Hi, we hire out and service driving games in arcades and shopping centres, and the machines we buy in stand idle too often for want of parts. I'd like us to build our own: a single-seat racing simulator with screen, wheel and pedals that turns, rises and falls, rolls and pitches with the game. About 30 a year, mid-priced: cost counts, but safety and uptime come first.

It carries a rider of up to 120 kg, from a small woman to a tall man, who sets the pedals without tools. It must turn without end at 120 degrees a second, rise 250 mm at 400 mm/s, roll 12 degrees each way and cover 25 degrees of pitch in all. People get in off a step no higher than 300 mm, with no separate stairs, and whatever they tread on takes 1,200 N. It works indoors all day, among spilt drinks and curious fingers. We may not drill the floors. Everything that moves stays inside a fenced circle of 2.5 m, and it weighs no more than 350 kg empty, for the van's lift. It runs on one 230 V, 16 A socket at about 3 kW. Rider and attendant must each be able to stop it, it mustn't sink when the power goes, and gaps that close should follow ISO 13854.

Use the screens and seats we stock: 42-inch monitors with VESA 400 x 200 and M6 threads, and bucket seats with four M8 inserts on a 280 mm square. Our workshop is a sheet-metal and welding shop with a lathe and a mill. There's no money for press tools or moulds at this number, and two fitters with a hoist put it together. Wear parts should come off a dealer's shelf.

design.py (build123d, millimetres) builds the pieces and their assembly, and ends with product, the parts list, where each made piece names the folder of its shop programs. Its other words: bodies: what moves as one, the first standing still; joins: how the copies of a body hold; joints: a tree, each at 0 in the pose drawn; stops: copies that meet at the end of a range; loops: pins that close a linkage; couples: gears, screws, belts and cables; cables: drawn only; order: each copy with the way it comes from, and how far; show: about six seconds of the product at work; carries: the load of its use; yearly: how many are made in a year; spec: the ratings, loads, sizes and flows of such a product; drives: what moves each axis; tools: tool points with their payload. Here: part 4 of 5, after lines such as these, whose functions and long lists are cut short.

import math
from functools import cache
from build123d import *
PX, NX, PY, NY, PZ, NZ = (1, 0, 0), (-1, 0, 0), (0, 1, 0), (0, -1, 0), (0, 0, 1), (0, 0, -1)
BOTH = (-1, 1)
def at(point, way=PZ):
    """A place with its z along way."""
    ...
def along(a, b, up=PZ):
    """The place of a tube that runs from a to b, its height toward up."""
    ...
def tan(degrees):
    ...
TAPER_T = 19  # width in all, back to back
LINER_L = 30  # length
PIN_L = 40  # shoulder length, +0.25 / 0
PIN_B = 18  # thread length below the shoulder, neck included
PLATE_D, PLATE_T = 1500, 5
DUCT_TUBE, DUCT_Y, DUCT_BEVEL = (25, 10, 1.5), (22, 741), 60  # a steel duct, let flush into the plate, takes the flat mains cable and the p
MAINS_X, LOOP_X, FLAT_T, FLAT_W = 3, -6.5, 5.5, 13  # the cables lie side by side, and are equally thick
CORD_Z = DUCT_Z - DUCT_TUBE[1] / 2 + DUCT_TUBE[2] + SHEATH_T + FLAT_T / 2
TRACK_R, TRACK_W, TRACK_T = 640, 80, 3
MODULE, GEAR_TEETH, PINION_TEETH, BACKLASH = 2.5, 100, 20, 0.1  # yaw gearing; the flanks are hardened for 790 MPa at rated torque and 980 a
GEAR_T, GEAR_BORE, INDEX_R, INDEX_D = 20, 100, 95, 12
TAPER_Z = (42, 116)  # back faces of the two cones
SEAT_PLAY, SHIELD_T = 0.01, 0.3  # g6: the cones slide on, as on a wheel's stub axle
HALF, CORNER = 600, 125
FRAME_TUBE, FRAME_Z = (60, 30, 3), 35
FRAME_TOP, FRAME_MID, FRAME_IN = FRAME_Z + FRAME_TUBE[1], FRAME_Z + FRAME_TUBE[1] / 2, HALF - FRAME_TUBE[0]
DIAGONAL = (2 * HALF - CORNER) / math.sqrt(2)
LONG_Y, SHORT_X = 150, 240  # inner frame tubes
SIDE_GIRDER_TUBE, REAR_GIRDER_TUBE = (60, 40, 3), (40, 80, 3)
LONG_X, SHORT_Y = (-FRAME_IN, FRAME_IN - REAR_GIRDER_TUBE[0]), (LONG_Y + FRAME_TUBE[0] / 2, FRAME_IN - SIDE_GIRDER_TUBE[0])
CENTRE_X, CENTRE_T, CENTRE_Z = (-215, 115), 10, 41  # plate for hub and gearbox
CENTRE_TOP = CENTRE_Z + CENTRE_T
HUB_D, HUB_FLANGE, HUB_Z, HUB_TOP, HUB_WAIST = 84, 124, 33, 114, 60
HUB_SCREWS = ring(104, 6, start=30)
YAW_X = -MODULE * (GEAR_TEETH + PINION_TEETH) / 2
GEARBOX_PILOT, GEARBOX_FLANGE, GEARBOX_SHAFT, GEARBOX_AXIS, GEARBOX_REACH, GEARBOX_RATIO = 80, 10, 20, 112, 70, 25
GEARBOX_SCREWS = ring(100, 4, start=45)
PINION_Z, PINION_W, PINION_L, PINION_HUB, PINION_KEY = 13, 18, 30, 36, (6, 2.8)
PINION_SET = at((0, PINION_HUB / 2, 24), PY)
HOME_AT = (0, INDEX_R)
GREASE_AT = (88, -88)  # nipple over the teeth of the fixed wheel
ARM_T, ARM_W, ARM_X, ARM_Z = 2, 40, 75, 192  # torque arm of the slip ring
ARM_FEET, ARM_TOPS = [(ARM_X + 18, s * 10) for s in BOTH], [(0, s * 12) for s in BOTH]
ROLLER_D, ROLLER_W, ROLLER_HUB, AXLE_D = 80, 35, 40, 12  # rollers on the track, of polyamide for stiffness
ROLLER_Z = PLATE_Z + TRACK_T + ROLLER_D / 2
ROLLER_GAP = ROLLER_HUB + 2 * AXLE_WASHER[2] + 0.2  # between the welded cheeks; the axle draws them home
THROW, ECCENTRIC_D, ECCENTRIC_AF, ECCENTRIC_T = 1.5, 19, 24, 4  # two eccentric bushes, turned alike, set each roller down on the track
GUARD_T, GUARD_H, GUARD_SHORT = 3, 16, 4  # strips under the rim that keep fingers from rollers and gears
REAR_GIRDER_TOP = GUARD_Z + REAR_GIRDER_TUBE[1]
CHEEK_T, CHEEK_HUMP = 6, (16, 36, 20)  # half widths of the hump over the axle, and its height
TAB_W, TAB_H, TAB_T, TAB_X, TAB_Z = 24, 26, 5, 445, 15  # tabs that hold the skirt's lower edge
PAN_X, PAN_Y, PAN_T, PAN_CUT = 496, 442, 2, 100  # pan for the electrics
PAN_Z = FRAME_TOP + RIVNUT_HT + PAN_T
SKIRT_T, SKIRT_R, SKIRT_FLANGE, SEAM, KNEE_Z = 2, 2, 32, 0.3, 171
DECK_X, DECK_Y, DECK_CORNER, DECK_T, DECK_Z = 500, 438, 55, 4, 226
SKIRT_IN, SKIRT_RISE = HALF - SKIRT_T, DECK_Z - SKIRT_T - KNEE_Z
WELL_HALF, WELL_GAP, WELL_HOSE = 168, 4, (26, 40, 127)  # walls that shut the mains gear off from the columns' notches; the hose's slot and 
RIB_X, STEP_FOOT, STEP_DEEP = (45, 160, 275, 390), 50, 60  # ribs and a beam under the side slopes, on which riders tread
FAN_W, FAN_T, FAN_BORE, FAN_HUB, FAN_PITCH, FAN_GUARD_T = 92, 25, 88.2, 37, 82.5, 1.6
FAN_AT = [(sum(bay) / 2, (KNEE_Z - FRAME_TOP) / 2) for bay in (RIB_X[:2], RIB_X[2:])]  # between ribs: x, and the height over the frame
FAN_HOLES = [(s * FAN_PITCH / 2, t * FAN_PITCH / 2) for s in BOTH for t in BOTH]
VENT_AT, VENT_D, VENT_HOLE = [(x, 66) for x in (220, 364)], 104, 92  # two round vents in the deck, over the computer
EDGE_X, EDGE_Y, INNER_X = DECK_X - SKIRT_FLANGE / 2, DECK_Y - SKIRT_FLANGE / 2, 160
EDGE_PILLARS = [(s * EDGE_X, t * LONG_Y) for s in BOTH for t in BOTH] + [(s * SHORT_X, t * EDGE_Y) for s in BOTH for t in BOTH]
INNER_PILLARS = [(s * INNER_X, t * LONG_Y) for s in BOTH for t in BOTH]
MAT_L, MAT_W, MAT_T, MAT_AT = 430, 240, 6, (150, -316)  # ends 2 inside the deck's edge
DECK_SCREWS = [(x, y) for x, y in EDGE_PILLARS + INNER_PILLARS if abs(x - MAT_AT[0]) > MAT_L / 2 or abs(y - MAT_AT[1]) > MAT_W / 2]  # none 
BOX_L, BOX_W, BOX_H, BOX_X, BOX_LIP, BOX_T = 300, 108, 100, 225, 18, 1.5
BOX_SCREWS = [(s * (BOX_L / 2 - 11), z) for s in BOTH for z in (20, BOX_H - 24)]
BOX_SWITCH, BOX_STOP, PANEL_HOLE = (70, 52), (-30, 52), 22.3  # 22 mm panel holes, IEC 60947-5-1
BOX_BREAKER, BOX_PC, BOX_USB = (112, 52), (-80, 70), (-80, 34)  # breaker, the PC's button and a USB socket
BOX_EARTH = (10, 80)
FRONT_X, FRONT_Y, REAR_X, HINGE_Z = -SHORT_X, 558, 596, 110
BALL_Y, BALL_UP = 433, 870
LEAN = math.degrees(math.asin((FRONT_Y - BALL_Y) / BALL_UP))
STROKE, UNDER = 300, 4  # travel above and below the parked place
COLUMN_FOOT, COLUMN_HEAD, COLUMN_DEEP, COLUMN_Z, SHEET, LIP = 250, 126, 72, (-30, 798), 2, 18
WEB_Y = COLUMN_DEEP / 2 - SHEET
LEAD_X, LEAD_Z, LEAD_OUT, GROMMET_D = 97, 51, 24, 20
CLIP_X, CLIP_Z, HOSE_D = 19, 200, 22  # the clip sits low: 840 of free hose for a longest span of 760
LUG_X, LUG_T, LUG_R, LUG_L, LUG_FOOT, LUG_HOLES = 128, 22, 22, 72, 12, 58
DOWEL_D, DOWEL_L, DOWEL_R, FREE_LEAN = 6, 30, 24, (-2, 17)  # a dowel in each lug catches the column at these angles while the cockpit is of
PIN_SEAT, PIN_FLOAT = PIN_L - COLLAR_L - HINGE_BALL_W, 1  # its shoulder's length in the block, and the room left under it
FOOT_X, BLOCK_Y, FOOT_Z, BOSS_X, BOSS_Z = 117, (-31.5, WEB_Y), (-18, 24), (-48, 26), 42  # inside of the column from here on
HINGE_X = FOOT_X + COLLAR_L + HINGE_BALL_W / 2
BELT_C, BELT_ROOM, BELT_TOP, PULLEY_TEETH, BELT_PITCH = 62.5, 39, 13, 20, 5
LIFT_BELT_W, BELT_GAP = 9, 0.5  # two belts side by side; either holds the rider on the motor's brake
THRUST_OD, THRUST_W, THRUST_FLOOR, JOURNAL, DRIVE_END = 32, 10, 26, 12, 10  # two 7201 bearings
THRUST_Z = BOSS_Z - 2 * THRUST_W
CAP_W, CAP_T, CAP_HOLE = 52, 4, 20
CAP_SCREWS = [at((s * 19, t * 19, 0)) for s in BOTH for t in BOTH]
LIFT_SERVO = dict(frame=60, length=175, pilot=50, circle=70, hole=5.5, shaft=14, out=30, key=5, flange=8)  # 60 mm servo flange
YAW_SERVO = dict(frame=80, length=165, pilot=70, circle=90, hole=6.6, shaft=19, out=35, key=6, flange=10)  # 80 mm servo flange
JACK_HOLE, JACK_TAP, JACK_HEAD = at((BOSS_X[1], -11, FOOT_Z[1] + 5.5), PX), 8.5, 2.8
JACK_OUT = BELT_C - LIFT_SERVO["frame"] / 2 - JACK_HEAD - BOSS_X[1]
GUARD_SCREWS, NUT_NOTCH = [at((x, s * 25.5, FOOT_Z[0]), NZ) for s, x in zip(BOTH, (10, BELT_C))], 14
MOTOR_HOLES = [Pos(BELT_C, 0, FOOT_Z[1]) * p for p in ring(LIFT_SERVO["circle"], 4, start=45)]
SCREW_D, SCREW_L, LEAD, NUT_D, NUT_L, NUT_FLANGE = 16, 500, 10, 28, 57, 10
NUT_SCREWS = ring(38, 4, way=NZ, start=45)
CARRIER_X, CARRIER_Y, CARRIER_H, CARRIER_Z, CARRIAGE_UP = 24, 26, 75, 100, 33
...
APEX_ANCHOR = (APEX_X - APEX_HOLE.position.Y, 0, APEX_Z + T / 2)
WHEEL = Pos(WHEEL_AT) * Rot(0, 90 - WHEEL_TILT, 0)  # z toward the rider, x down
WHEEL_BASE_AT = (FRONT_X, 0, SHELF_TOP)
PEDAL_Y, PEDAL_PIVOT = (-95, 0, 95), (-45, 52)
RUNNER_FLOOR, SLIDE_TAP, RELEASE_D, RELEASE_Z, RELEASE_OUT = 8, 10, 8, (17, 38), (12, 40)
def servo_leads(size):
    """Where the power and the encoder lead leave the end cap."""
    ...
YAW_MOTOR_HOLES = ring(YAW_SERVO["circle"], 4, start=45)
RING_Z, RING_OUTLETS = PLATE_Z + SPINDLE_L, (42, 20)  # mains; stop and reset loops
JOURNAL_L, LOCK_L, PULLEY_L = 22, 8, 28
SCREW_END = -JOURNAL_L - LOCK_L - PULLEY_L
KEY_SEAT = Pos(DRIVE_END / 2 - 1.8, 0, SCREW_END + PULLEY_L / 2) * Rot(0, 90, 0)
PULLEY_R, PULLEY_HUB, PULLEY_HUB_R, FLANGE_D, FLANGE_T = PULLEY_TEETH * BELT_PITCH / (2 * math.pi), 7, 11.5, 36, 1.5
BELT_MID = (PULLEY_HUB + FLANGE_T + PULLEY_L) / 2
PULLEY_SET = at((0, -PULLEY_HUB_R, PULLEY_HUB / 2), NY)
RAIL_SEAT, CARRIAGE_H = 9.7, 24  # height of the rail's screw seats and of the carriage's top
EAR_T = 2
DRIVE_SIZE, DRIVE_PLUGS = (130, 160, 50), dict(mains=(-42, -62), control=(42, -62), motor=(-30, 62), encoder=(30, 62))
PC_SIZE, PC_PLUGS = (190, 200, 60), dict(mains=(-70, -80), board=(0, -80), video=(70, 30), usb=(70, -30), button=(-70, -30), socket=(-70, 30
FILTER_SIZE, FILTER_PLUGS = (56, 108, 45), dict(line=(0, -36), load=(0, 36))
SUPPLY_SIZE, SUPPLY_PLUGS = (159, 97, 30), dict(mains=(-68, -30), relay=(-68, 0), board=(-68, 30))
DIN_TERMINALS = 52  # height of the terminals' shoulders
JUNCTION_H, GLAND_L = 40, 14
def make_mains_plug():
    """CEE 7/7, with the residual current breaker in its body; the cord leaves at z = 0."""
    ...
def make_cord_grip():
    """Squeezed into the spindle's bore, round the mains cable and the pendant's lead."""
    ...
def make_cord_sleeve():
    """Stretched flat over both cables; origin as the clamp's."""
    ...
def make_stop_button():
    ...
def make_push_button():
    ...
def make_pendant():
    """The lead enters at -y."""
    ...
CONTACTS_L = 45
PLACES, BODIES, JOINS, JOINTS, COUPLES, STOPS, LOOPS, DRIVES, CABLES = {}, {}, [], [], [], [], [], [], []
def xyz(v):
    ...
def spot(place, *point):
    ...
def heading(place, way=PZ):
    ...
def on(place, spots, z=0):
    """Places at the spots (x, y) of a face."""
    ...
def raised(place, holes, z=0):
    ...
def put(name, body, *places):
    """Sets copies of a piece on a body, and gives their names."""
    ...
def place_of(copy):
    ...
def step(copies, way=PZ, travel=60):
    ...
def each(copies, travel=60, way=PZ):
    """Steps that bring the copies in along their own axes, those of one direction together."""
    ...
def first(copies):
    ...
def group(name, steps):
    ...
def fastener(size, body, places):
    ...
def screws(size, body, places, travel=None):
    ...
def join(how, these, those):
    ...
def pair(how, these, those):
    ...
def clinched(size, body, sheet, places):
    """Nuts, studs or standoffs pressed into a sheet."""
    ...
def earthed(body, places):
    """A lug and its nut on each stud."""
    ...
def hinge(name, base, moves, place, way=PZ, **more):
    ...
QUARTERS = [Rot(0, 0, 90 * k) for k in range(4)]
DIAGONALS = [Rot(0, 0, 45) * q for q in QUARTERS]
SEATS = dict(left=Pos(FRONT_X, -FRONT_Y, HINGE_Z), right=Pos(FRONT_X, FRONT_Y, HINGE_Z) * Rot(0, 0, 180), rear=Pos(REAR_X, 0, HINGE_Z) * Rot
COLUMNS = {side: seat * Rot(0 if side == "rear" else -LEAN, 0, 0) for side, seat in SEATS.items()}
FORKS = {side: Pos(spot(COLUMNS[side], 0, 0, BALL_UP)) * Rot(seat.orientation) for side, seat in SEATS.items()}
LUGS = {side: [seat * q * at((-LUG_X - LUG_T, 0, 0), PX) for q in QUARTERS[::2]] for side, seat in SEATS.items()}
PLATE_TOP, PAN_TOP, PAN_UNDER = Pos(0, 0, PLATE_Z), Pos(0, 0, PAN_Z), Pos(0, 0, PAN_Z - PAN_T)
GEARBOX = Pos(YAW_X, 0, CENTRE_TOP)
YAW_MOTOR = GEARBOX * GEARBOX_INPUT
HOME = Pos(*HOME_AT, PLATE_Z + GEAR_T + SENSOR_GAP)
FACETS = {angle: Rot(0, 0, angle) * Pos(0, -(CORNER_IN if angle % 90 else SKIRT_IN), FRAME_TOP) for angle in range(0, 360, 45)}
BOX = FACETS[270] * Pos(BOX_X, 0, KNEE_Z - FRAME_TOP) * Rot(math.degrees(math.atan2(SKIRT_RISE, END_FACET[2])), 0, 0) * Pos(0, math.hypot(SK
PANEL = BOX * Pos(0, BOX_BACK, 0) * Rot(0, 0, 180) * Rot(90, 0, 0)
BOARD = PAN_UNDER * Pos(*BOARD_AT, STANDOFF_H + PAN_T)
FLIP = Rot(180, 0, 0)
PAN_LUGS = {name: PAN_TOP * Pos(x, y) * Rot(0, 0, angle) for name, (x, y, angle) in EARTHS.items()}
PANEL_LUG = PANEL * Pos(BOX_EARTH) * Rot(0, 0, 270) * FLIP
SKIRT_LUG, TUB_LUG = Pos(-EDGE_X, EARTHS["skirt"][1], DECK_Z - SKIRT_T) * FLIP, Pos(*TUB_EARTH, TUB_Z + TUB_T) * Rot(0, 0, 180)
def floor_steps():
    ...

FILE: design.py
def frame_steps():
    """The welded frame, with its rollers, hub and bearings."""
    sides = put("Side tube", "table", *[q * Pos(0, FRAME_TUBE[0] / 2 - HALF, FRAME_MID) for q in QUARTERS])
    corners = put("Corner tube", "table", *[q * Pos(0, FRAME_TUBE[0] / 2 - DIAGONAL, FRAME_MID) for q in DIAGONALS])
    longs = put("Long tube", "table", *[Pos(sum(LONG_X) / 2, s * LONG_Y, FRAME_MID) for s in BOTH])
    shorts = put("Short tube", "table", *[Pos(s * SHORT_X, t * sum(SHORT_Y) / 2, FRAME_MID) * Rot(0, 0, 90 * t) for t in BOTH for s in BOTH])
    centre = put("Centre plate", "table", Pos(0, 0, CENTRE_Z))
    behind = lambda k, tube, top: QUARTERS[k] * Pos(0, tube[0] / 2 - FRAME_IN, top - tube[1] / 2)
    left, right = put("Side girder", "table", *[behind(k, SIDE_GIRDER_TUBE, FRAME_TOP) for k in (0, 2)])
    girders = [left, *put("Rear girder", "table", behind(1, REAR_GIRDER_TUBE, REAR_GIRDER_TOP)), right]
    pair("weld", corners + corners + girders, sides + sides[1:] + sides[:1] + sides)
    join("weld", longs, [girders[1], sides[3], *centre])
    join("weld", shorts[:2], [longs[0], left])
    join("weld", shorts[2:], [longs[1], right])
    steps = first(centre) + step(longs) + step(shorts) + step(girders) + step(sides) + step(corners)
    for k, diagonal in enumerate(DIAGONALS):
        inner, outer = (diagonal * at((TRACK_R + r, 0, ROLLER_Z), PX) for r in (-ROLLER_GAP / 2 - CHEEK_T, ROLLER_GAP / 2))
        cheeks = put("Inner cheek", "table", inner) + put("Outer cheek", "table", outer)
        ends = [(k + 1) % 4, (k + 2) % 4]
        join("weld", cheeks, [sides[n] for n in ends])
        join("weld", cheeks[:1], [girders[n] for n in ends if n < len(girders)])
        steps += step(cheeks)
    pads = put("Hinge pad", "table", *[seat * Pos(s * (LUG_X + LUG_T / 2), 0, FRAME_TOP - HINGE_Z) for seat in SEATS.values() for s in BOTH])
    tabs = put("Skirt tab", "table", *[q * Pos(s * TAB_X, TAB_T - SKIRT_IN, FRAME_TOP) * Rot(90, 0, 0) for q in QUARTERS for s in BOTH])
    pair("weld", pads + tabs, [sides[k] for k in (0, 2, 1, 0, 1, 2, 3) for _ in BOTH])
    pair("weld", pads[1:3], [left, right])  # the foremost pads lie beyond the girders, next to the cheeks
    guards = [copy for name, turns, r in (("Side guard", QUARTERS, HALF), ("Corner guard", DIAGONALS, DIAGONAL))
              for copy in put(name, "table", *[q * Pos(0, FRAME_TUBE[0] / 2 - r, FRAME_Z - GUARD_H / 2) for q in turns])]
    pair("weld", guards, sides + corners)
    steps += step(pads + tabs) + step(guards, NZ)
    for tubes, holes in ((longs, LONG_HOLES), (shorts, SHORT_HOLES)):
        for tube in tubes:
            join("crimp", put("Rivet nut", "table", *raised(place_of(tube), holes)), [tube])
    steps += step([copy for copy in BODIES["table"] if copy.startswith("Rivet nut")], travel=16)
    for k, diagonal in enumerate(DIAGONALS):
        middle, name = diagonal * at((TRACK_R, 0, ROLLER_Z), PX), f"roller {k + 1}"
        roller = put("Roller", name, middle)
        hinge(name, "table", name, middle)
        faces = [middle * turn * Pos(0, 0, ROLLER_GAP / 2 + CHEEK_T) for turn in (Pos(), FLIP)]
        steps += step(roller + put("Roller bearings", "table", middle), travel=90) + step(put("Axle washer", "table", *[middle * turn * Pos(0, 0, ROLLER_HUB / 2) for turn in (Pos(), FLIP)]))
        steps += [{"put": put("Eccentric", "table", face * Pos(THROW, 0, 0)), "path": [xyz(Vector(heading(face)) * 7), [0, 0, 60]]} for face in faces]
        steps += step(fastener("ISO10511 M12", "table", [faces[0] * Pos(0, 0, ECCENTRIC_T)])) + screws("ISO4762 M12x90", "table", [faces[1] * Pos(0, 0, ECCENTRIC_T)])
    hub, seal = put("Hub", "table", Pos(0, 0, HUB_Z)), put("Hub seal", "table", Pos(0, 0, HUB_Z))
    hub_steps = first(hub)
    for place in (at((0, 0, TAPER_Z[0] + TAPER_T), NZ), Pos(0, 0, TAPER_Z[1] - TAPER_T)):
        cup, cone = put("Taper bearing cup", "table", place), put("Taper bearing cone", "floor", place)
        join("press", cup, hub)
        hub_steps += step(cup + cone, heading(place), 35)
        if heading(place)[2] < 0:
            hub_steps += step(put("Cone spacer", "floor", Pos(place.position)))
    join("press", seal, hub)
    steps += group("hub", hub_steps + step(seal, NZ)) + step(["@hub"], NZ, 90)
    steps += step(fastener("ISO7089 M8", "table", raised(Pos(0, 0, CENTRE_TOP), HUB_SCREWS))) + screws("ISO4762 M8x20", "table", raised(Pos(0, 0, CENTRE_TOP), HUB_SCREWS, 1.6))
    hinge("yaw", "floor", "table", Pos(0, 0, sum(TAPER_Z) / 2))
    steps += step(put("Grease nipple", "table", Pos(*GREASE_AT, CENTRE_TOP)))
    return group("turntable", steps) + step(["@turntable"], travel=140) + step(put("Bearing shield", "floor", Pos(0, 0, TAPER_Z[1]))) + step(put("Spindle nut", "floor", Pos(0, 0, TAPER_Z[1] + SHIELD_T)))


def pan_steps():
    """The pan is wired on the bench."""
    pan = put("Pan", "table", PAN_UNDER)
    steps = first(pan) + clinched("STANDOFF M3x12", "table", pan, on(PAN_UNDER, moved(BOARD_AT, BOARD_HOLES))) + clinched("STUD M5x12", "table", pan, raised(Pos(), PAN_LUGS.values(), -PAN_T))
    steps += clinched("CLINCH M4", "table", pan, [p * FLIP for p in on(PAN_UNDER, PAN_M4)])
    units = [*put("Servo drive", "table", *on(PAN_TOP, DRIVE_AT)), *put("Motion board", "table", BOARD), *put("DIN rail", "table", *on(PAN_TOP, [DIN_AT]))]
    for name, centre in (("Computer", PC_AT), ("Mains filter", FILTER_AT), ("Power supply", SUPPLY_AT), ("Hose box", SOCKET_AT)):
        units += put(name, "table", *on(PAN_TOP, [centre]))
    steps += step(units) + screws("ISO7380 M4x8", "table", on(PAN_TOP, PAN_M4[:-2], EAR_T) + on(PAN_TOP, PAN_M4[-2:], 1))
    steps += screws("ISO7380 M3x6", "table", on(BOARD, BOARD_HOLES, BOARD_T))
    steps += screws("ISO7380 M3x4", "table", [p * FLIP for p in on(PAN_UNDER, moved(SUPPLY_AT, SUPPLY_HOLES))])
    steps += screws("ISO7380 M4x10", "table", [p * FLIP for p in on(PAN_UNDER, moved(SOCKET_AT, JUNCTION_SCREWS))])
    clipped = [copy for name, xs in (("Safety relay", [RELAY_X]), ("Contactor", CONTACTOR_X[::-1]), ("Terminal block", [TERMINAL_X]), ("Current transducer", [TRANSDUCER_X]))
               for copy in put(name, "table", *on(PAN_TOP, [(x, DIN_AT[1]) for x in xs]))]
    join("snap", clipped, ["DIN rail-1"])
    steps += step(clipped) + earthed("table", PAN_LUGS.values())
    pillars = put("Edge pillar", "table", *on(PAN_TOP, EDGE_PILLARS)) + put("Inner pillar", "table", *on(PAN_TOP, INNER_PILLARS))
    return group("pan", steps) + step(["@pan"], travel=120) + step(pillars)


def yaw_steps():
    phase = Rot(0, 0, 180 / PINION_TEETH)
    pinion_at = Pos(YAW_X, 0, PINION_Z) * phase
    output, shaft, pinion = put("Gearbox output", "pinion", GEARBOX * phase), put("Gearbox input", "yaw rotor", YAW_MOTOR), put("Pinion", "pinion", pinion_at)
    motor = put("Yaw servo", "table", YAW_MOTOR) + put("Yaw rotor", "yaw rotor", YAW_MOTOR)
    steps = first(put("Gearbox", "table", GEARBOX) + output + shaft) + step(pinion, NZ) + screws("ISO4026 M5x8", "pinion", [pinion_at * PINION_SET])
    steps += step(motor, NX) + screws("ISO4762 M6x20", "table", raised(YAW_MOTOR, YAW_MOTOR_HOLES, YAW_SERVO["flange"]))
    steps = group("yaw drive", steps) + step(["@yaw drive"], travel=120) + screws("ISO4762 M6x20", "table", raised(GEARBOX, GEARBOX_SCREWS, GEARBOX_FLANGE))
    hinge("pinion", "table", "pinion", GEARBOX)
    hinge("yaw rotor", "table", "yaw rotor", YAW_MOTOR)
    COUPLES.append({"follows": "pinion", "drive": "yaw", "ratio": GEAR_TEETH / PINION_TEETH, "between": [*pinion, "Yaw gear-1"]})
    COUPLES.append({"follows": "yaw rotor", "drive": "pinion", "ratio": GEARBOX_RATIO, "between": shaft + output, "unit": True})
    ratio = GEARBOX_RATIO * GEAR_TEETH / PINION_TEETH  # 2.4 N m rated and 7.2 peak at 3000 rpm; the drive's torque limit keeps the peak within what pinion and gearbox bear
    DRIVES.append({"joint": "yaw", "by": motor, "rated": round(0.87 * 2.4 * ratio), "peak": 400, "speed": 3000 * 6 / ratio, "brake": True})
    steps += step(put("Sensor", "table", HOME)) + step(fastener("ISO4035 M8x1", "table", [Pos(*HOME_AT, CENTRE_TOP)]))
    steps += step(put("Slip ring", "table", Pos(0, 0, RING_Z)) + put("Slip ring core", "floor", Pos(0, 0, RING_Z))) + screws("ISO4026 M5x6", "floor", [PLATE_TOP * RING_SET])
    return (steps + step(put("Slip ring arm", "table", Pos(0, 0, CENTRE_TOP)))
            + screws("ISO7380 M4x10", "table", on(Pos(0, 0, CENTRE_TOP), ARM_FEET, ARM_T)) + screws("ISO7380 M4x8", "table", on(Pos(0, 0, ARM_Z), ARM_TOPS, ARM_T)))


def column_steps(side):
    """One lift, built on the bench with its lugs, which then find their own places on the pads."""
    c, column, rod, screw, rotor = COLUMNS[side], *(f"{side} {part}" for part in ("column", "rod", "screw", "rotor"))
    up, down, inward, across = (heading(c, way) for way in (PZ, NZ, PY, PX))
    level = lambda z: c * Pos(0, 0, z)
    on_spine = lambda z: c * Pos(SPINE_X, 0, z) * Rot(0, 90, 0)
    motor_at, screw_pulley_at = c * Pos(BELT_C, 0, FOOT_Z[1]), level(BOSS_Z + SCREW_END)
    belt_z = BOSS_Z + SCREW_END + BELT_MID
    motor_pulley_at, head_at = c * at((BELT_C, 0, belt_z + BELT_MID), NZ), level(BALL_UP) * HEAD_LYING

    steps = first(put("Foot block", column, c)) + screws("ISO4017 M4x10", column, raised(c, [JACK_HOLE], JACK_OUT))
    for z in (THRUST_Z, THRUST_Z + THRUST_W):
        steps += step(put("Thrust bearing outer", column, level(z)) + put("Thrust bearing inner", screw, level(z)), up, 30)
    cap, lower = put("Bearing cap", column, level(BOSS_Z)), put("Lower buffer", column, level(BOSS_Z + CAP_T))
    join("glue", cap, lower)
    steps += step(cap, up) + screws("ISO4762 M4x12", column, raised(level(BOSS_Z), CAP_SCREWS, CAP_T)) + step(lower, up)

    spindle, nut, carrier = put("Ball screw", screw, level(BOSS_Z)), put("Ball nut", rod, level(CARRIER_Z)), put("Nut carrier", rod, level(CARRIER_Z))
    striker = put("Striker", rod, level(STRIKER_Z))
    screw_steps = first(spindle + nut) + step(carrier, up, SCREW_L) + step(striker, down, 110) + screws("ISO10642 M5x25", rod, raised(level(STRIKER_Z), NUT_SCREWS))
    screw_steps += step(put("Tip bush", screw, level(BOSS_Z + SCREW_L)), up) + step(put("E-clip", screw, level(BOSS_Z + SCREW_L + TIP_SEAT)), heading(c, NY), 20)
    steps += group(screw, screw_steps) + step([f"@{screw}"], up, 120)
    steps += step(put("Shim", screw, level(BOSS_Z - JOURNAL_L)), down) + each(put("Screw nut", screw, level(BOSS_Z - JOURNAL_L) * FLIP))
    steps += [{"put": put("Key", screw, level(BOSS_Z) * KEY_SEAT), "path": [xyz(Vector(across) * 4), xyz(Vector(down) * 60)]}]

    carriage = put("Carriage", rod, on_spine(CARRIER_Z + CARRIAGE_UP))
    spine_steps = first(put("Spine", column, c * Pos(SPINE_X, 0, 0))) + step(put("Guide rail", column, on_spine(RAIL_Z)) + carriage, across)
    spine_steps += screws("ISO4762 M4x20", column, raised(c, RAIL_SCREWS[1:], RAIL_SEAT))
    spine_steps += [{**screws("ISO4762 M4x20", column, raised(c, RAIL_SCREWS[:1], RAIL_SEAT))[0], "aside": {carriage[0]: xyz(Vector(up) * RAIL_PITCH)}}]
    spine_steps += each(put("Sensor", column, *raised(c, SENSOR_HOLES, -SPINE_T - SENSOR_OUT))) + each(fastener("ISO4035 M8x1", column, raised(c, SENSOR_HOLES)))
    steps += group(f"{side} spine", spine_steps) + step([f"@{side} spine"], heading(c, NX), 80) + screws("ISO10642 M6x25", column, raised(c, SPINE_SUNK[:2]))
    steps += screws("ISO4762 M5x55", rod, raised(level(CARRIER_Z), CARRIAGE_HOLES))
    steps += step(put("Sensor flag", rod, level(CARRIER_Z)), inward, 30) + screws("ISO7380 M4x8", rod, raised(level(CARRIER_Z), FLAG_SCREWS, FLAG_T))
    jam = put("Rod nut", rod, level(CARRIER_TOP))
    steps += step(jam, up, 400)
    stop, upper = put("Stop block", column, level(STOP_Z)), put("Upper buffer", column, level(STOP_Z))
    join("glue", stop, upper)
    steps += group(f"{side} stop", first(stop) + step(upper, down)) + step([f"@{side} stop"], up, 320) + screws("ISO10642 M6x25", column, raised(c, SPINE_SUNK[2:4]))

    guide, liners = put("Rod guide", column, level(GUIDE_Z)), put("Rod bush", column, level(COLUMN_Z[1] - WIPER_H - LINER_L)) + put("Wiper", column, level(COLUMN_Z[1] - WIPER_H))
    join("press", guide, liners)
    steps += step(guide, up) + step(liners[:1], up) + step(liners[1:], up) + screws("ISO10642 M6x25", column, raised(c, SPINE_SUNK[4:]))
    steps += step(put("Push rod", rod, level(ROD_Z[0])), up, 700)

    motor = put("Lift servo", column, motor_at) + put("Lift rotor", rotor, motor_at)
    pulleys, belts = put("Motor pulley", rotor, motor_pulley_at) + put("Screw pulley", screw, screw_pulley_at), put("Belt", column, *[level(belt_z - s * (LIFT_BELT_W + BELT_GAP) / 2) for s in BOTH])
    grub = lambda place, bore: [place * PULLEY_SET * Pos(0, 0, bore / 2 + 5 - PULLEY_HUB_R)]
    steps += group(f"{side} motor", first(motor) + step(pulleys[:1], down) + screws("ISO4026 M4x5", rotor, grub(motor_pulley_at, LIFT_SERVO["shaft"]))) + step([f"@{side} motor"], up)
    steps += step(belts[:1], down) + step(belts[1:], down) + step(pulleys[1:], down)  # with the jack screw turned in, and the motor pushed toward the screw
    steps += screws("ISO4026 M4x5", screw, grub(screw_pulley_at, DRIVE_END), 30)
    under = [p * FLIP for p in raised(c, MOTOR_HOLES, FOOT_Z[0] - FOOT_Z[1])]
    steps += [{"put": fastener("ISO4762 M5x60", column, raised(c, MOTOR_HOLES, LIFT_SERVO["flange"])), "path": [xyz(Vector(up) * 250), xyz(Vector(across) * 150)]}]
    steps += each(fastener("ISO7089 M5", column, under)) + each(fastener("ISO10511 M5", column, raised(Pos(), under, 1)))
    steps += step(put("Belt guard", column, level(FOOT_Z[0] - SHEET)), down) + screws("ISO7380 M4x8", column, raised(c, GUARD_SCREWS, SHEET))
    steps += step(put("Earth lug", column, c * FOOT_EARTH), up) + screws("ISO7380 M5x12", column, raised(c, [FOOT_EARTH], 1))

    housing, grommets = put("Column housing", column, c), put("Grommet", column, *raised(c, GROMMETS))
    join("snap", housing, grommets)
    housing_steps = first(housing)
    for s in BOTH:
        nuts = fastener("CLINCH M4", column, [p * FLIP for p in raised(c, [p for p in COVER_SCREWS if p.position.X * s > 0], -2 * SHEET)])
        join("press", nuts, housing)
        housing_steps += [{"put": nuts, "path": [xyz(Vector(inward) * 4), xyz(Vector(across) * -s * LIP), xyz(Vector(inward) * -COLUMN_DEEP)]}]
    if side == "rear":
        housing_steps += clinched("STUD M5x12", column, housing, raised(c, [CLIP_HOLE], -SHEET))
    steps += group(f"{side} housing", housing_steps) + step([f"@{side} housing"], up, 900) + screws("ISO7380 M6x12", column, raised(c, FOOT_WEB + GUIDE_WEB, SHEET)) + step(grommets, inward, 20)
    steps += screws("ISO7380 M5x12", column, raised(c, SPINE_WEB, SHEET))
    steps += step(put("Column cap", column, level(COLUMN_Z[1])), up) + screws("ISO7380 M5x12", column, raised(c, TOP_SCREWS, SHEET))
    if side == "rear":
        steps += each(put("Hose clip", column, c * CLIP_HOLE)) + each(fastener("ISO10511 M5", column, raised(c, [CLIP_HOLE], 2)))

    head, race = put("Joint head", rod, head_at), put("Swivel race", rod, head_at)
    join("press", head, race)
    steps += step(head, up) + step(race + put("Swivel ball", "cockpit", FORKS[side] * HEAD_LYING), across, 40)
    steps += step(put("Circlip", rod, head_at * Pos(0, 0, SWIVEL_W / 2)), across, 30) + each(put("Joint spacer", "cockpit", *[FORKS[side] * at((s * BALL_W / 2, 0, 0), (s, 0, 0)) for s in BOTH]))
    # The head is tightened on the rod's shoulder and lined up, and the rod's nut is locked, before the cover shuts the column.
    steps += step(put("Column cover", column, c * Pos(0, SHEET - COLUMN_DEEP / 2, 0) * Rot(90, 0, 0)), heading(c, NY)) + screws("ISO7380 M4x8", column, raised(c, COVER_SCREWS))
    steps += each(put("Hinge spacer", column, *raised(c, FOOT_PINS)))

    for k, place in enumerate(LUGS[side], 1):
        centre, name = place * Pos(0, 0, LUG_X + LUG_T - HINGE_X), f"{side} lug {k}"
        lug, bearing, dowel = put("Hinge lug", "table", place), put("Hinge race", "table", centre) + put("Hinge ball", column, centre), put("Dowel", "table", place * LUG_DOWEL)
        join("press", lug, bearing[:1] + dowel)
        steps += group(name, first(lug) + step(bearing, heading(place), 20) + each(dowel, DOWEL_L + 2)) + step([f"@{name}"], heading(place, NZ), 30)
    steps += each(put("Hinge pin", column, *raised(c, FOOT_PINS, -PIN_SEAT)), PIN_L + PIN_B + 10)
    steps = group(column, steps) + step([f"@{column}"], up, 200) + screws("ISO4762 M8x20", "table", [lug * p for lug in LUGS[side] for p in LUG_SCREWS])

    lift = f"{side} lift"
    hinge(f"{side} swing", "table", column, c, PX, range=[-4, 1] if side == "rear" else [-7.5, 4.5])  # what the three lifts ask of it at the corners of their travel
    JOINTS.append({"name": lift, "type": "slide", "on": column, "moves": rod, "at": spot(level(GUIDE_Z)), "axis": up, "range": [-UNDER, STROKE]})
    hinge(screw, column, screw, level(BOSS_Z))
    hinge(rotor, column, rotor, motor_at)
    STOPS.extend([{"joint": lift, "at": -UNDER, "between": striker + lower}, {"joint": lift, "at": STROKE, "between": jam + upper}])
    COUPLES.append({"follows": screw, "drive": lift, "ratio": -360 / LEAD, "between": spindle + nut, "unit": True})
    COUPLES.extend({"follows": rotor, "drive": screw, "between": pulleys, "belt": belt} for belt in belts)
    thrust = 0.9 * 2 * math.pi / (LEAD / 1000)  # newtons for each N m; the motor gives 1.9 rated and 5.7 peak at 3000 rpm; the drive's torque limit of 5 keeps the nearest roller within its rating
    DRIVES.append({"joint": lift, "by": motor, "rated": round(1.9 * thrust, -1), "peak": round(5 * thrust, -2), "speed": 3000 * LEAD / 60, "brake": True})
    if side == "left":  # the three ball joints are alike; about their pins they turn further than this range says
        JOINTS.append({"name": "swivel", "type": "ball", "on": rod, "moves": "cockpit", "at": spot(FORKS[side]), "axis": up, "range": [-25, 25]})
    else:
        LOOPS.append({"between": [rod, "cockpit"], "type": "ball", "at": spot(FORKS[side])})
    return steps


def well_steps(name, skirt, place, leads):
    """A well, welded under its skirt, and its two grommets."""
    wall, grommets = put(name, "table", place), put("Grommet", "table", *raised(place, leads))
    join("weld", wall, skirt)
    join("snap", wall, grommets)
    return wall, step(wall, NZ, 170), each(grommets, 20)


FANS = [FACETS[180] * at((-x, 0, z), PY) for x, z in FAN_AT]


def fan_steps(skirt):
    """Fans and their guards go on studs in the skirt's wall, from inside."""
    studs = lambda z: [p for fan in FANS for p in on(fan, FAN_HOLES, z)]
    inside = lambda copies: [{"put": copies, "path": [xyz(Vector(heading(FANS[0])) * 40), [0, 0, -170]]}]
    return (clinched("STUD M4x35", "table", skirt, studs(-SKIRT_T)) + inside(put("Fan", "table", *FANS)) + inside(put("Fan guard", "table", *raised(Pos(), FANS, FAN_T)))
            + each(fastener("ISO10511 M4", "table", studs(FAN_T + FAN_GUARD_T)), 10))


def skirt_steps():
    steps = []
    for name, angle, side, s in (("Left skirt", 0, "left", 1), ("Right skirt", 180, "right", -1)):
        facet = FACETS[angle]
        skirt = put(name, "table", facet)
        wall, welded, fitted = well_steps("Front well", skirt, facet * Pos(s * FRONT_X, 0, 0), well_leads(SIDE_FACET, FRONT_NOTCH, LEAN))
        beam = put("Skirt beam", "table", facet * Location(Plane((0, STEP_Y + (1 + s) * SKIRT_T / 2, 0), (s, 0, 0), (0, -s, 0))))
        ribs = put("Skirt rib", "table", *[facet * at((s * x - SKIRT_T / 2, 0, 0), PX) for x in RIB_X])
        join("weld", skirt, beam + ribs)
        join("weld", beam, ribs)
        steps += group(f"{side} skirt", first(skirt) + welded + step(beam, NZ, 170) + step(ribs, NZ, 170) + fitted + (fan_steps(skirt) if side == "right" else []))
        steps += [{"put": [f"@{side} skirt"], "path": [[0, 0, 40], xyz(Vector(heading(COLUMNS[side])) * 900)]}]
    for name, angle in (("Rear", 90), ("Front", 270)):
        middle, corners = put(f"{name} skirt", "table", FACETS[angle]), put("Skirt corner A", "table", FACETS[angle - 45]) + put("Skirt corner B", "table", FACETS[angle + 45])
        join("weld", middle, corners)
        section = first(middle) + each(corners, way=NY)
        if name == "Rear":
            _, welded, fitted = well_steps("Rear well", middle, FACETS[angle], well_leads(END_FACET, REAR_NOTCH, 0))
            section += welded + fitted
        else:
            box = put("Switch box", "table", BOX)
            join("weld", middle, box)
            panel = put("Switch panel", "table", PANEL)
            panel_steps = first(panel) + clinched("STUD M5x12", "table", panel, raised(Pos(), [PANEL_LUG], -BOX_T)) + earthed("table", [PANEL_LUG])
            for front, back, hole in (("Switch knob", "Switch contacts", BOX_SWITCH), ("Stop button", "Stop contacts", BOX_STOP), ("Breaker button", "Breaker", BOX_BREAKER),
                                      ("PC button", "PC contacts", BOX_PC), ("USB socket", "Socket nut", BOX_USB)):
                panel_steps += each(put(front, "table", *on(PANEL, [hole], BOX_T))) + each(put(back, "table", *on(PANEL, [hole])), way=NZ)
            nuts = clinched("CLINCH M3", "table", box, [BOX * at((x, BOX_BACK - BOX_T, z), NY) for x, z in BOX_SCREWS])
            section += clinched("STUD M5x12", "table", middle, raised(Pos(), [SKIRT_LUG], -SKIRT_T)) + group("switch box", first(box) + nuts) + step(["@switch box"], heading(BOX)) + earthed("table", [SKIRT_LUG])
            section += group("panel", panel_steps) + step(["@panel"], heading(PANEL)) + screws("ISO7380 M3x6", "table", on(PANEL, BOX_SCREWS, BOX_T))
        steps += group(f"{name.lower()} skirt", section) + step([f"@{name.lower()} skirt"], travel=1000)
    steps += screws("ISO7380 M5x8", "table", [q * at((s * TAB_X, -HALF, FRAME_TOP + TAB_Z), NY) for q in QUARTERS for s in BOTH])
    deck, mat = put("Deck", "table", Pos(0, 0, DECK_Z)), put("Step mat", "table", Pos(*MAT_AT, DECK_Z + DECK_T))
    vents = put("Deck vent", "table", *on(Pos(0, 0, DECK_Z), VENT_AT, DECK_T))
    join("glue", deck, mat + vents)
    return steps + [{"put": deck, "path": [[0, 0, 2], [22, 0, 0], [0, 0, 130], [-1200, 0, 0]]}] + screws("ISO10642 M5x16", "table", on(Pos(0, 0, DECK_Z), DECK_SCREWS, DECK_T)) + step(mat + vents)


TUB_TOP, SHELF, MONITOR = Pos(0, 0, TUB_Z + TUB_T), Pos(0, 0, BEAM_TOP), at((MONITOR_X, 0, MONITOR_Z), PX)
TRAY = TUB_TOP * Pos(PEDAL_X, 0, TRAY_UP)


def pedal_steps():
    """The runners are screwed to the tub; the tray, with the pedal set on it, comes in from the front."""
    tray = "pedal tray"
    fixed, sliding = put("Runner", "cockpit", *on(TUB_TOP, RUNNER_AT)), put("Runner slides", tray, TUB_TOP * Pos(RUNNER_X, 0, 0))
    steps = step(fixed + sliding, NX, 450)
    steps += screws("ISO7380 M6x10", "cockpit", [p * FLIP for p in on(TUB_TOP, RUNNER_SCREWS, -TUB_T)])
    JOINTS.append({"name": "pedal reach", "type": "slide", "on": "cockpit", "moves": tray, "at": spot(TUB_TOP, RUNNER_X, -RUNNER_Y, RUNNER_H / 2), "axis": NX, "range": [0, RUNNER_TRAVEL], "holds_by": [fixed[0], sliding[0]]})
    pedals = put("Pedal set", tray, TRAY * Pos(0, 0, TRAY_T))
    for name, y in zip(("clutch", "brake", "throttle"), PEDAL_Y):
        pivot = TRAY * Pos(PEDAL_PIVOT[0], y, TRAY_T + PEDAL_PIVOT[1])
        pedals += put("Pedal", name, pivot * Rot(0, -PEDAL_REST, 0))
        hinge(name, tray, name, pivot, NY, range=[0, PEDAL_SWING], holds_by="hand")  # its return spring lies inside the set
        STOPS.extend({"joint": name, "at": angle, "between": [pedals[-1], pedals[0]]} for angle in (0, PEDAL_SWING))
    steps += group(tray, first(put("Pedal tray", tray, TRAY)) + step(pedals) + screws("ISO7380 M6x12", tray, [p * FLIP for p in on(TRAY, PEDAL_SCREWS)]))
    return steps + [{"put": [f"@{tray}"], "path": [[0, 0, 3], [-400, 0, 0]]}] + screws("ISO7380 M6x10", tray, on(TUB_TOP, TRAY_SCREWS, RUNNER_H + TRAY_T))

def cockpit_steps():
    body = "cockpit"
    rails = put("Side rail", body, *[Pos(RAIL_CENTRE, s * (RAIL_Y - T / 2), RAIL_MID) * turn for s, turn in zip(BOTH, (Pos(), FLIP))])
    end = put("End rail", body, Pos(RAIL_X[1] - T / 2, 0, RAIL_MID) * Rot(0, 0, 90))
    bars, tub = put("Seat bar", body, *[Pos(x, 0, BAR_TOP - BAR_T / 2) * Rot(0, 0, 90) for x in BAR_X]), put("Tub", body, Pos(0, 0, TUB_Z))
    posts = put("Post", body, *[along(*[(x, s * (RAIL_Y - T / 2), z) for x, z in POST_ENDS], up=PX) for s in BOTH])
    beam, shelf = put("Cross beam", body, Pos(FRONT_X, 0, BEAM_TOP - FRAME_TUBE[1] / 2) * Rot(0, 0, 90)), put("Wheel shelf", body, SHELF)
    handle = put("Grab handle", body, SHELF * Pos(FRONT_X, HANDLE_Y, 0) * Rot(0, 0, 90))
    middle = STRUT_PLACE.position
    struts = put("Strut", body, STRUT_PLACE, Pos(middle.X, -middle.Y, middle.Z) * Rot(0, 180, 0) * Pos(-middle) * STRUT_PLACE)
    apex_at = Pos(APEX_X, 0, APEX_Z) * Rot(0, 0, 90)
    apex, fronts, rear = put("Apex tube", body, apex_at), put("Front bracket", body, FORKS["left"], FORKS["right"]), put("Rear bracket", body, FORKS["rear"])
    foot, mast = put("Mast foot", body, along(*MAST_ENDS[:2])), put("Mast", body, along(*MAST_ENDS[1:], up=PX))
    plate_at = MONITOR * Pos(0, 0, -MONITOR_T - VESA_T)
    plate = put("Monitor plate", body, plate_at)
    hoods = put("Hood gusset", body, *[fork * at((-GUSSET_T / 2, 0, 0), PX) for fork in FORKS.values()])
    braces = put("Apex gusset", body, *[FORKS["rear"] * at((s * (APEX_L + GUSSET_T) / 2 - GUSSET_T / 2, 0, 0), PX) for s in BOTH])
    pair("weld", hoods, fronts + rear)
    for these, those in ((rails, end + bars + tub), (beam, posts + fronts + shelf + handle), (struts, end + apex), (apex, rear), (braces, apex + rear), (foot, beam + mast), (mast, plate)):
        join("weld", these, those)
    pair("weld", rails, posts)
    lap_at = [Location(Plane((ANCHOR_X, s * RAIL_Y, RAIL_MID), x_dir=(-s * tan(30), 0, -s), z_dir=(0, s, 0))) for s in BOTH]
    anchors_at = [*lap_at, Pos(APEX_ANCHOR)]
    bushes = put("Anchor bush", body, *raised(Pos(), anchors_at, -T))
    pair("weld", bushes, rails + apex)
    steps = first(rails[:1]) + step(end) + step(rails[1:]) + step(bars) + step(tub, NZ) + step(posts + struts) + step(beam + apex) + step(foot, NX) + step(mast) + each(bushes) + step(shelf + handle) + each(fronts + rear, way=NY) + step(plate, PX)
    steps += each(hoods, way=NX) + each(braces[:1], way=NZ) + each(braces[1:])

    steps += clinched("STUD M5x12", body, tub, raised(Pos(), [TUB_LUG], -TUB_T)) + earthed(body, [TUB_LUG])
    plugs = put("Mast plug", body, Pos(MAST_ENDS[2]) * Rot(0, 0, 90))
    plugs += put("Tube plug", body, *[at((RAIL_X[0], s * (RAIL_Y - T / 2), RAIL_MID), NX) for s in BOTH])
    pair("press", plugs, mast + rails)
    laps, shoulder = put("Lap anchor", body, *lap_at), put("Shoulder anchor", body, Pos(APEX_ANCHOR))
    steps += each(laps + shoulder) + screws("ISO7380 M10x25", body, raised(Pos(), anchors_at, ANCHOR_T)) + each(plugs, 20)
    steps += each(put("Joint fork", body, *FORKS.values()), way=NY) + screws("ISO4762 M6x20", body, [p for fork in FORKS.values() for p in raised(fork, FORK_SCREWS, BRACKET_T)])

    steps += pedal_steps()
    steps += step(put("Junction box", body, *on(TUB_TOP, [(HOSE_X, 0)])) + put("Tilt switch", body, *on(TUB_TOP, [TILT_AT])), travel=200)
    steps += screws("ISO7380 M4x10", body, [p * FLIP for p in on(TUB_TOP, TUB_M4, -TUB_T)])
    steps += step(put("Seat", body, Pos()), travel=900) + screws("ISO4762 M8x25", body, [at((*p, BAR_TOP - BAR_T), NZ) for p in SEAT_SCREWS])
    harness = put("Harness", body, Pos())
    steps += [{"put": harness, "in_place": "threaded"}]  # drawn buckled, as one piece

    steps += step(put("Wheel base", body, Pos(WHEEL_BASE_AT)) + put("Wheel hub", "steering wheel", WHEEL) + put("Wheel rim", "steering wheel", WHEEL), travel=200)
    steps += [{"put": fastener("ISO7380 M6x16", body, [p * FLIP for p in on(SHELF, WHEEL_SCREWS[k::2])]), "path": [[0, 0, -50], [0, s * 900, 0]]} for k, s in enumerate(BOTH)]
    steps += step(put("Shifter", body, *on(SHELF, [SHIFT_AT])), NZ, 90) + screws("ISO7380 M6x16", body, on(SHELF, SHIFT_SCREWS, SHELF_T))
    steps += step(put("Stop button", body, *on(SHELF, [RIDER_STOP], SHELF_T))) + [{"put": put("Stop contacts", body, *on(SHELF, [RIDER_STOP])), "path": [[0, 0, -50], [0, 400, 0]]}]
    hinge("steering", body, "steering wheel", WHEEL, holds_by="hand")  # the unit ends its own travel at 450 degrees each way

    steps = group("cockpit", steps) + step(["@cockpit"], travel=600) + screws("ISO4762 M12x100", body, [fork * at((FORK_W / 2 - FORK_SINK, 0, 0), PX) for fork in FORKS.values()])
    return steps + step(put("Monitor", body, MONITOR) + put("Screen", body, MONITOR), travel=600) + screws("ISO7380 M6x16", body, [p * FLIP for p in on(plate_at, VESA_HOLES)])


ORDER = floor_steps() + frame_steps() + pan_steps() + yaw_steps() + [s for side in COLUMNS for s in column_steps(side)] + skirt_steps() + cockpit_steps()
JOINTS.sort(key=lambda joint: joint["on"] != "floor")


# ================================================================ Cables
def lead(d, *runs, finish="black rubber", radius=None):
    """A cable of straight runs and round corners. Each run is a body, then the corners that lie on it."""
    bodies, corners = zip(*[(body, Vector(p)) for body, *points in runs for p in points])
    ways = [(b - a).normalized() for a, b in zip(corners, corners[1:])]
    through = [[bodies[0], xyz(corners[0]), xyz(ways[0])]]
    for body, corner, come, go in zip(bodies[1:], corners[1:], ways, ways[1:]):
        turn, r = come.get_angle(go), radius or 3.15 * d
        if turn < 5:
            through.append([body, xyz(corner), xyz((come + go).normalized())])
            continue
        inward = (go - come).normalized()
        crown = corner + inward * r * (1 / math.cos(math.radians(turn / 2)) - 1)
        for point, way in ((corner - come * r * tan(turn / 2), come), (crown, (come + go).normalized()), (corner + go * r * tan(turn / 2), go))[::1 if turn > 50 else 2]:
            if (point - Vector(through[-1][1])).length > 2:
                through.append([body, xyz(point), xyz(way)])
    if (corners[-1] - Vector(through[-1][1])).length < 2:
        through.pop()
    CABLES.append({"d": d, "finish": finish, "through": [*through, [bodies[-1], xyz(corners[-1]), xyz(ways[-1])]]})


def plug(centre, size, socket, shift=0):
    return centre[0] + socket[0] + shift, centre[1] + socket[1], PAN_Z + size[2] + 10


def drive_plug(axis, name):
    return plug(DRIVE_AT[list(PORTS).index(axis)], DRIVE_SIZE, DRIVE_PLUGS[name])


def port(name, shift=0):
    return spot(BOARD, PORTS[name][0] + shift, PORTS[name][1], BOARD_T + 9)


def terminal(x, row):
    return x, DIN_AT[1] + 31 * row, PAN_Z + DIN_TERMINALS


def hose_box(x, y):
    return SOCKET_AT[0] + x, SOCKET_AT[1] + y, PAN_Z + SOCKET_H


def onto(end, level, *via):
    """Along a level under the deck, and down into a plug."""
    return [*[(*p, level) for p in via], (end[0], end[1], level), end]


def bridge(d, start, level, end, *via, finish="black rubber"):
    lead(d, ("table", start, (start[0], start[1], level), *onto(end, level, *via)), finish=finish)


def from_box(centre, shift, length=CONTACTS_L):
    """From the back of a switch, through the window in the front skirt."""
    x, behind = centre[0] + shift, -CONTACTS_L - 26
    return local(PANEL, (x, centre[1], -length), (x, centre[1], behind), (x, -46, behind))


def local(place, *points):
    return [spot(place, *p) for p in points]


CONTROL_D = 6  # twelve cores, shielded
MAINS_D, POWER_D, SIGNAL_D, WIRE_D, SENSOR_D, BOND_D = 8, 7, 5, 4, 3, 3.4  # 3 x 1.5, motor lead with brake pair, shielded pairs, 24 V pairs, sensor lead, earth wire 2.5
BLACK, GREY, RED, ORANGE, EARTH = "black plastic", "grey plastic", "red plastic", "#d9651f plastic", "#7da23a plastic"


def wire_supply():
    low, (x, y), gland = FLAT_T / 2 + 0.25, PENDANT_AT, PENDANT_AT[1] - PENDANT_SIZE[1] / 2 - GLAND_L
    rising = lambda x: [(x, PLATE_D / 2 + 60, low), (x, PLATE_D / 2 + 20, CORD_Z), (x, DUCT_Y[1], CORD_Z), (x, 0, CORD_Z), (x, 0, RING_Z - 13)]
    lead(FLAT_T, ("floor", (MAINS_X, PLUG_Y, PLUG_D / 2), (MAINS_X, PLUG_Y - 30, PLUG_D / 2), (MAINS_X, PLUG_Y - 75, low), *rising(MAINS_X)), radius=21)  # flat 3 x 1.5
    lead(FLAT_T, ("floor", (x, gland, 14), (x, gland - 25, 14), (x, gland - 70, low), (x, gland - 130, low), (LOOP_X, 850, low), *rising(LOOP_X)), finish=GREY, radius=21)  # 6 x 0.25
    mains_z, loop_z = (RING_Z + z for z in RING_OUTLETS)
    lead(SIGNAL_D, ("table", (0, -36, loop_z), *onto(terminal(RELAY_X + 7, 1.4), loop_z, (0, -200), (RELAY_X + 7, -200))), finish=RED)
    come, stop = from_box(BOX_SWITCH, -8), from_box(BOX_STOP, 0)
    lead(MAINS_D, ("table", *come, (-484, -205, come[-1][2]), (-380, -190, mains_z), (0, -190, mains_z), (0, -36, mains_z)))
    lead(MAINS_D, ("table", *from_box(BOX_SWITCH, 0)[:2], *from_box(BOX_BREAKER, 10)[1::-1]))
    line, load = (plug(FILTER_AT, FILTER_SIZE, p) for p in FILTER_PLUGS.values())
    go = [*from_box(BOX_BREAKER, -8)[:2], from_box(BOX_SWITCH, 12)[-1]]
    lead(MAINS_D, ("table", *go, *onto(line, go[-1][2], (-484, -185), (-464, -230), (-464, line[1]))))
    lead(SIGNAL_D, ("table", *stop, *onto(terminal(RELAY_X - 6, -1), stop[-1][2], (-470, -360), (-170, -360))), finish=RED)
    bridge(MAINS_D, load, 165, terminal(TRANSDUCER_X, -1))
    bridge(MAINS_D, terminal(TRANSDUCER_X - 6, 1), 165, terminal(TERMINAL_X + 4, 1))
    bridge(MAINS_D, terminal(TERMINAL_X - 14, -1), 165, terminal(CONTACTOR_X[0] + 8, -1))
    bridge(MAINS_D, terminal(CONTACTOR_X[0] - 12, 1), 165, terminal(CONTACTOR_X[1], 1))
    bridge(POWER_D, terminal(TERMINAL_X + 12, -1), 214, plug(SUPPLY_AT, SUPPLY_SIZE, SUPPLY_PLUGS["mains"]))
    bridge(POWER_D, terminal(TERMINAL_X, 1), 170, plug(PC_AT, PC_SIZE, PC_PLUGS["mains"]), (TERMINAL_X, -212), (205, -212))
    bridge(POWER_D, terminal(TERMINAL_X + 12, 1), 161, hose_box(-20, -25), (TERMINAL_X + 12, -222), (SOCKET_AT[0] - 20, -222))


def from_lug(lug, run):
    return local(lug, (LUG_TAIL, 0, 3), (LUG_TAIL + run, 0, 3))


def wire_earths():
    tail, turn = from_lug(PAN_LUGS["supply"], TERMINAL_X - 4 - EARTHS["supply"][0] - LUG_TAIL)
    lead(WIRE_D, ("table", tail, turn, *onto(terminal(TERMINAL_X - 4, -1), 138, turn[:2])), finish=EARTH)
    for side, c in COLUMNS.items():
        inside = [*from_lug(c * FOOT_EARTH, 6), *local(c, (-LEAD_X, 25, LEAD_Z - 5), (-LEAD_X, WEB_Y + LEAD_OUT, LEAD_Z - 5))]
        tail, turn = from_lug(PAN_LUGS[side], 22 if side == "rear" else 27)
        lead(BOND_D, (f"{side} column", *inside), ("table", (*turn[:2], inside[-1][2]), turn, tail), finish=EARTH)
    lead(BOND_D, ("table", *from_lug(SKIRT_LUG, 24), *from_lug(PAN_LUGS["skirt"], 20)[::-1]), finish=EARTH)
    window, (tail, turn) = from_box((BOX_EARTH[0], BOX_STOP[1]), 0)[-1], from_lug(PAN_LUGS["panel"], 25)
    lead(BOND_D, ("table", *from_lug(PANEL_LUG, 14), spot(PANEL_LUG, LUG_TAIL + 14, 0, CONTACTS_L + 26), window, (*turn[:2], window[2] - 30), turn, tail), finish=EARTH)
    lead(BOND_D, ("cockpit", *from_lug(TUB_LUG, TUB_EARTH[0] - HOSE_X - 42 - LUG_TAIL)), finish=EARTH)


def wire_drive_rail():
    for k, axis in enumerate(list(PORTS)[:4]):
        start, lane = terminal(CONTACTOR_X[1] - 15 + 10 * k, -1), -92 + 10 * k
        bridge(POWER_D, start, 178 + 8 * k, drive_plug(axis, "mains"), (start[0], -215), (lane, -170), (lane, 170))


def wire_control():
    bridge(WIRE_D, plug(SUPPLY_AT, SUPPLY_SIZE, SUPPLY_PLUGS["relay"]), 140, terminal(RELAY_X + 6, -1), finish=RED)
    bridge(WIRE_D, plug(SUPPLY_AT, SUPPLY_SIZE, SUPPLY_PLUGS["board"]), 130, port("supply"), finish=RED)
    for k, x in enumerate(CONTACTOR_X):
        bridge(SENSOR_D, terminal(RELAY_X - 8, 1.3 - 0.2 * k), 139 - 5 * k, terminal(x + 17, 1), finish=RED)
    bridge(WIRE_D, terminal(RELAY_X, 1), 140, port("safe"), finish=RED)
    bridge(SIGNAL_D, terminal(RELAY_X + 7, 1), 148, hose_box(5, -25), (RELAY_X + 7, -232), (SOCKET_AT[0] + 5, -232), finish=RED)
    for k, axis in enumerate(list(PORTS)[:4]):
        start, end, lane = port(axis), drive_plug(axis, "control"), 290 + 12 * k
        bridge(CONTROL_D, start, 178 + 6 * k, end, (lane, -180), (lane, 180 + 6 * k), finish=GREY)
    bridge(SENSOR_D, terminal(TRANSDUCER_X + 6, -1), 176, port("current"), (TRANSDUCER_X + 6, -372), (port("current")[0], -372), finish=GREY)
    for k, (name, d, start) in enumerate((("button", WIRE_D, from_box(BOX_PC, -7)), ("socket", SIGNAL_D, from_box(BOX_USB, 7, 13 - BOX_T)))):
        end, y = plug(PC_AT, PC_SIZE, PC_PLUGS[name]), -240 - 8 * k
        lead(d, ("table", *start, (-490, *start[-1][1:]), *onto(end, 202, (-420, y), (end[0] - 8 * k, y))), finish=GREY)
    usb, start = port("usb"), plug(PC_AT, PC_SIZE, PC_PLUGS["board"])
    lead(SIGNAL_D, ("table", start, (*start[:2], 170), (usb[0] + 35, usb[1], 170), (usb[0] + 35, *usb[1:]), usb), finish=GREY)
    bridge(SIGNAL_D, plug(PC_AT, PC_SIZE, PC_PLUGS["video"]), 160, hose_box(-20, 25), finish=GREY)
    bridge(SIGNAL_D, plug(PC_AT, PC_SIZE, PC_PLUGS["usb"]), 160, hose_box(-20, 0), finish=GREY)


def wire_turntable():
    for k, fan in enumerate(FANS, 1):
        for s, finish in zip(BOTH, (RED, BLACK)):
            start, (x, y, z) = port(f"fan_{k}", 1.25 * s), spot(fan, FAN_PITCH / 2 + 1.25 * s, -27, FAN_T)
            lead(2, ("table", start, (*start[:2], 210), (x, -200, 210), (x, EDGE_Y, 210), (x, EDGE_Y, z), (x, y, z)), finish=finish)
    bridge(SENSOR_D, spot(HOME, 0, 0, SENSOR_L), 155, port("home"), (112, INDEX_R), (112, -200), finish=GREY)
    for d, name, socket, level in zip((POWER_D, SIGNAL_D), ("motor", "encoder"), servo_leads(YAW_SERVO), (151, 151)):
        x, y, z = spot(YAW_MOTOR, *socket)
        lane = x - 25 - 2 * (9 - y) / 3
        lead(d, ("table", (x, y, z), (lane, y, z), (lane, 110, level), *onto(drive_plug("yaw", name), level + 22, (lane, 300 - y), (drive_plug("yaw", name)[0], 300 - y))), finish=ORANGE if d == POWER_D else GREY)


def wire_column(side, motor_way, sensor_way):
    c, column, out = COLUMNS[side], f"{side} column", WEB_Y + LEAD_OUT
    for d, name, (x, y, z), rise, k in zip((POWER_D, SIGNAL_D), ("motor", "encoder"), servo_leads(LIFT_SERVO), (3, -4), (0, 1)):
        x, z = x + BELT_C, z + FOOT_Z[1]
        inside = local(c, (x, y, z), (x, y, z + 26), (LEAD_X, y, z + 26), (LEAD_X, y, LEAD_Z + rise), (LEAD_X, out, LEAD_Z + rise))
        lead(d, (column, *inside), ("table", *onto(drive_plug(side, name), inside[-1][2], *motor_way)), finish=GREY if k else ORANGE)
    for hole, x, rise, k in zip(SENSOR_HOLES, (-LEAD_X + 3, -LEAD_X - 3), (0, 0), BOTH):
        tail = hole.position + Vector(SPINE_T + SENSOR_OUT - SENSOR_L, 0, 0)
        inside = local(c, tail, (x if k < 0 else tail.X - 10.5, tail.Y, tail.Z), (x, tail.Y, LEAD_Z), (x, out, LEAD_Z))
        lead(SENSOR_D, (column, *inside), ("table", *onto(port(f"{side}_ends", 4 * k), inside[-1][2], *[(u + 2 * k, v + 2 * k) for u, v in sensor_way])), finish=GREY)


def wire_cockpit():
    """Cable ties hold the leads to tub, posts and mast; they are not drawn"""
    floor, front, hose = TUB_Z + TUB_T, HOSE_X - 42, REAR_X - COLUMN_DEEP / 2 - 2 - HOSE_D / 2
    loop = [((HOSE_X, floor - 20), (0, -1)), ((HOSE_X, 428), (0, -1)), ((140, 361), (1, -0.33)), ((210, 355), (1, 0.1)), ((306, 382), (1, 0.45)), ((404, 447), (1, 0.95)), ((466, 526), (0.75, 1)), ((508, 548), (1, 0))]
    CABLES.append({"d": HOSE_D, "finish": "black plastic", "through": [
        *[["cockpit" if k < 4 else "rear column", [x, 0, z], xyz(Vector(u, 0, v).normalized())] for k, ((x, z), (u, v)) in enumerate(loop)],
        *[["rear column", [hose, 0, z], NZ] for z in (480, HINGE_Z + CLIP_Z)], ["table", [hose, 0, PAN_Z + SOCKET_UP + 69], NZ],
        ["table", [SKIRT_IN - well_depth(END_FACET, REAR_NOTCH), 0, WELL_HOSE[2]], xyz(Vector(-9, 0, -7).normalized())], ["table", [SOCKET_AT[0] + 52, 0, PAN_Z + SOCKET_UP], NX]]})
    by_post = lambda s, ahead, z: (POST_X - ahead + (z - RAIL_TOP) * tan(POST_LEAN), s * (RAIL_Y - T - 4), z)
    # Down the inside of a post, and back along the tub's wall, clear of the pedals
    back = lambda s, ahead, z, x, y, end: [by_post(s, ahead, z), (-220, s * 224, z), (x, s * 224, z), (x, y, end[1]), (end[0], y, end[1])]
    for s, d in zip(BOTH, (POWER_D, SIGNAL_D)):  # monitor: mains and video, beside the mast's foot and along the beam
        y, x = s * (FRAME_TUBE[0] + d + 1) / 2, MAST_ROOT[0] - 5
        on_foot = lambda x: (x, y, MAST_ROOT[2] - 4 - (MAST_ROOT[0] - x) * tan(MAST_DIP))
        lead(d, ("cockpit", (-552, y, 956), on_foot(-552), on_foot(x), by_post(s, 26, on_foot(x)[2]), *back(s, 26, 584, -6, s * 30, (front - GLAND_L, floor + 8))))
    wheel, shifter = (WHEEL_BASE_AT[0] - 56, -40, SHELF_TOP + 12), (SHIFT_AT[0] - 57, RAIL_Y - T - 4, 962)
    tops = [(SIGNAL_D, GREY, -1, 34, [wheel, (-316, *wheel[1:]), (-316, -150, wheel[2]), by_post(-1, 34, 900)]),
            (SIGNAL_D, RED, 1, 0, [(*RIDER_STOP, BEAM_TOP - CONTACTS_L), (*RIDER_STOP, 905), (-190, RIDER_STOP[1], 905), (-190, shifter[1], 905), by_post(1, 0, 905)]),
            (WIRE_D, "black rubber", 1, -10, [shifter, (-195, *shifter[1:]), (-205, shifter[1], 934), by_post(1, -10, 934)])]
    for k, (d, finish, s, ahead, top) in enumerate(tops):  # wheel, stop button and shifter
        lead(d, ("cockpit", *top, *back(s, ahead, 592 + 5 * k, 4 + 7 * k, s * (20 - 8 * k), (front, floor + 25))), finish=finish)
    z, rear = floor + 7, RUNNER_X + RUNNER_L / 2 + RELEASE_OUT[1]  # pedals: tied under the release bar, then a loose loop for the runners' travel
    tied = floor + RELEASE_Z[1] - (RELEASE_D + WIRE_D) / 2 - 0.5
    lead(WIRE_D, ("pedal tray", (PEDAL_X + 125, 0, z + TRAY_UP + TRAY_T), (PEDAL_X + 160, 0, z + TRAY_UP + TRAY_T), (rear - 40, 0, tied), (rear, 0, tied), (rear, 40, tied)),
         ("cockpit", (rear, 100, z), (rear + 26, 100, z), (rear + 26, -100, z), (rear + 52, -100, z), (rear + 52, 0, z), (front, 0, z)), finish=GREY)
    lead(SIGNAL_D, ("cockpit", *local(TUB_TOP, *[(TILT_AT[0], y, TILT_SIZE[2] / 2) for y in (TILT_AT[1] + TILT_SIZE[1] / 2 + GLAND_L, -42)])), finish=RED)


wire_supply()
wire_earths()
wire_cockpit()
wire_turntable()
wire_column("left", [(-143, -400), (-52, -380), (-52, 300)], [(-337, -395), (200, -395)])
wire_column("right", [(-337, 400)], [(-143, 402), (138, 402), (138, -390), (215, -390)])
wire_column("rear", [(455, 97), (455, 395)], [(445, -97), (445, -380), (330, -380)])
wire_drive_rail()
wire_control()


def copies(name, piece):
    return [place * piece for place in PLACES[name]]


if __name__ == "__main__":
    assembly = Compound(children=[
        PLACES["Floor plate"][0] * make_floor_plate(),  # Floor plate-1
        PLACES["Track"][0] * make_track(),  # Track-1
        PLACES["Underlay"][0] * make_underlay(),  # Underlay-1
        PLACES["Cord duct"][0] * make_cord_duct(),  # Cord duct-1
        PLACES["Cord bush"][0] * make_cord_bush(),  # Cord bush-1
        PLACES["Cord clamp"][0] * make_cord_clamp(),  # Cord clamp-1
        PLACES["Spindle"][0] * make_spindle(),  # Spindle-1
        PLACES["Cord grip"][0] * make_cord_grip(),  # Cord grip-1
        PLACES["Cord sleeve"][0] * make_cord_sleeve(),  # Cord sleeve-1
        PLACES["Yaw gear"][0] * make_yaw_gear(),  # Yaw gear-1
        PLACES["Mains plug"][0] * make_mains_plug(),  # Mains plug-1
        PLACES["Pendant"][0] * make_pendant(),  # Pendant-1
        PLACES["Reset button"][0] * make_push_button(),  # Reset button-1
        PLACES["Pendant stop"][0] * make_stop_button(),  # Pendant stop-1
        *copies("Side tube", make_side_tube()),  # Side tube
        *copies("Corner tube", make_corner_tube()),  # Corner tube
        *copies("Side girder", make_side_girder()),  # Side girder
        PLACES["Rear girder"][0] * make_rear_girder(),  # Rear girder-1
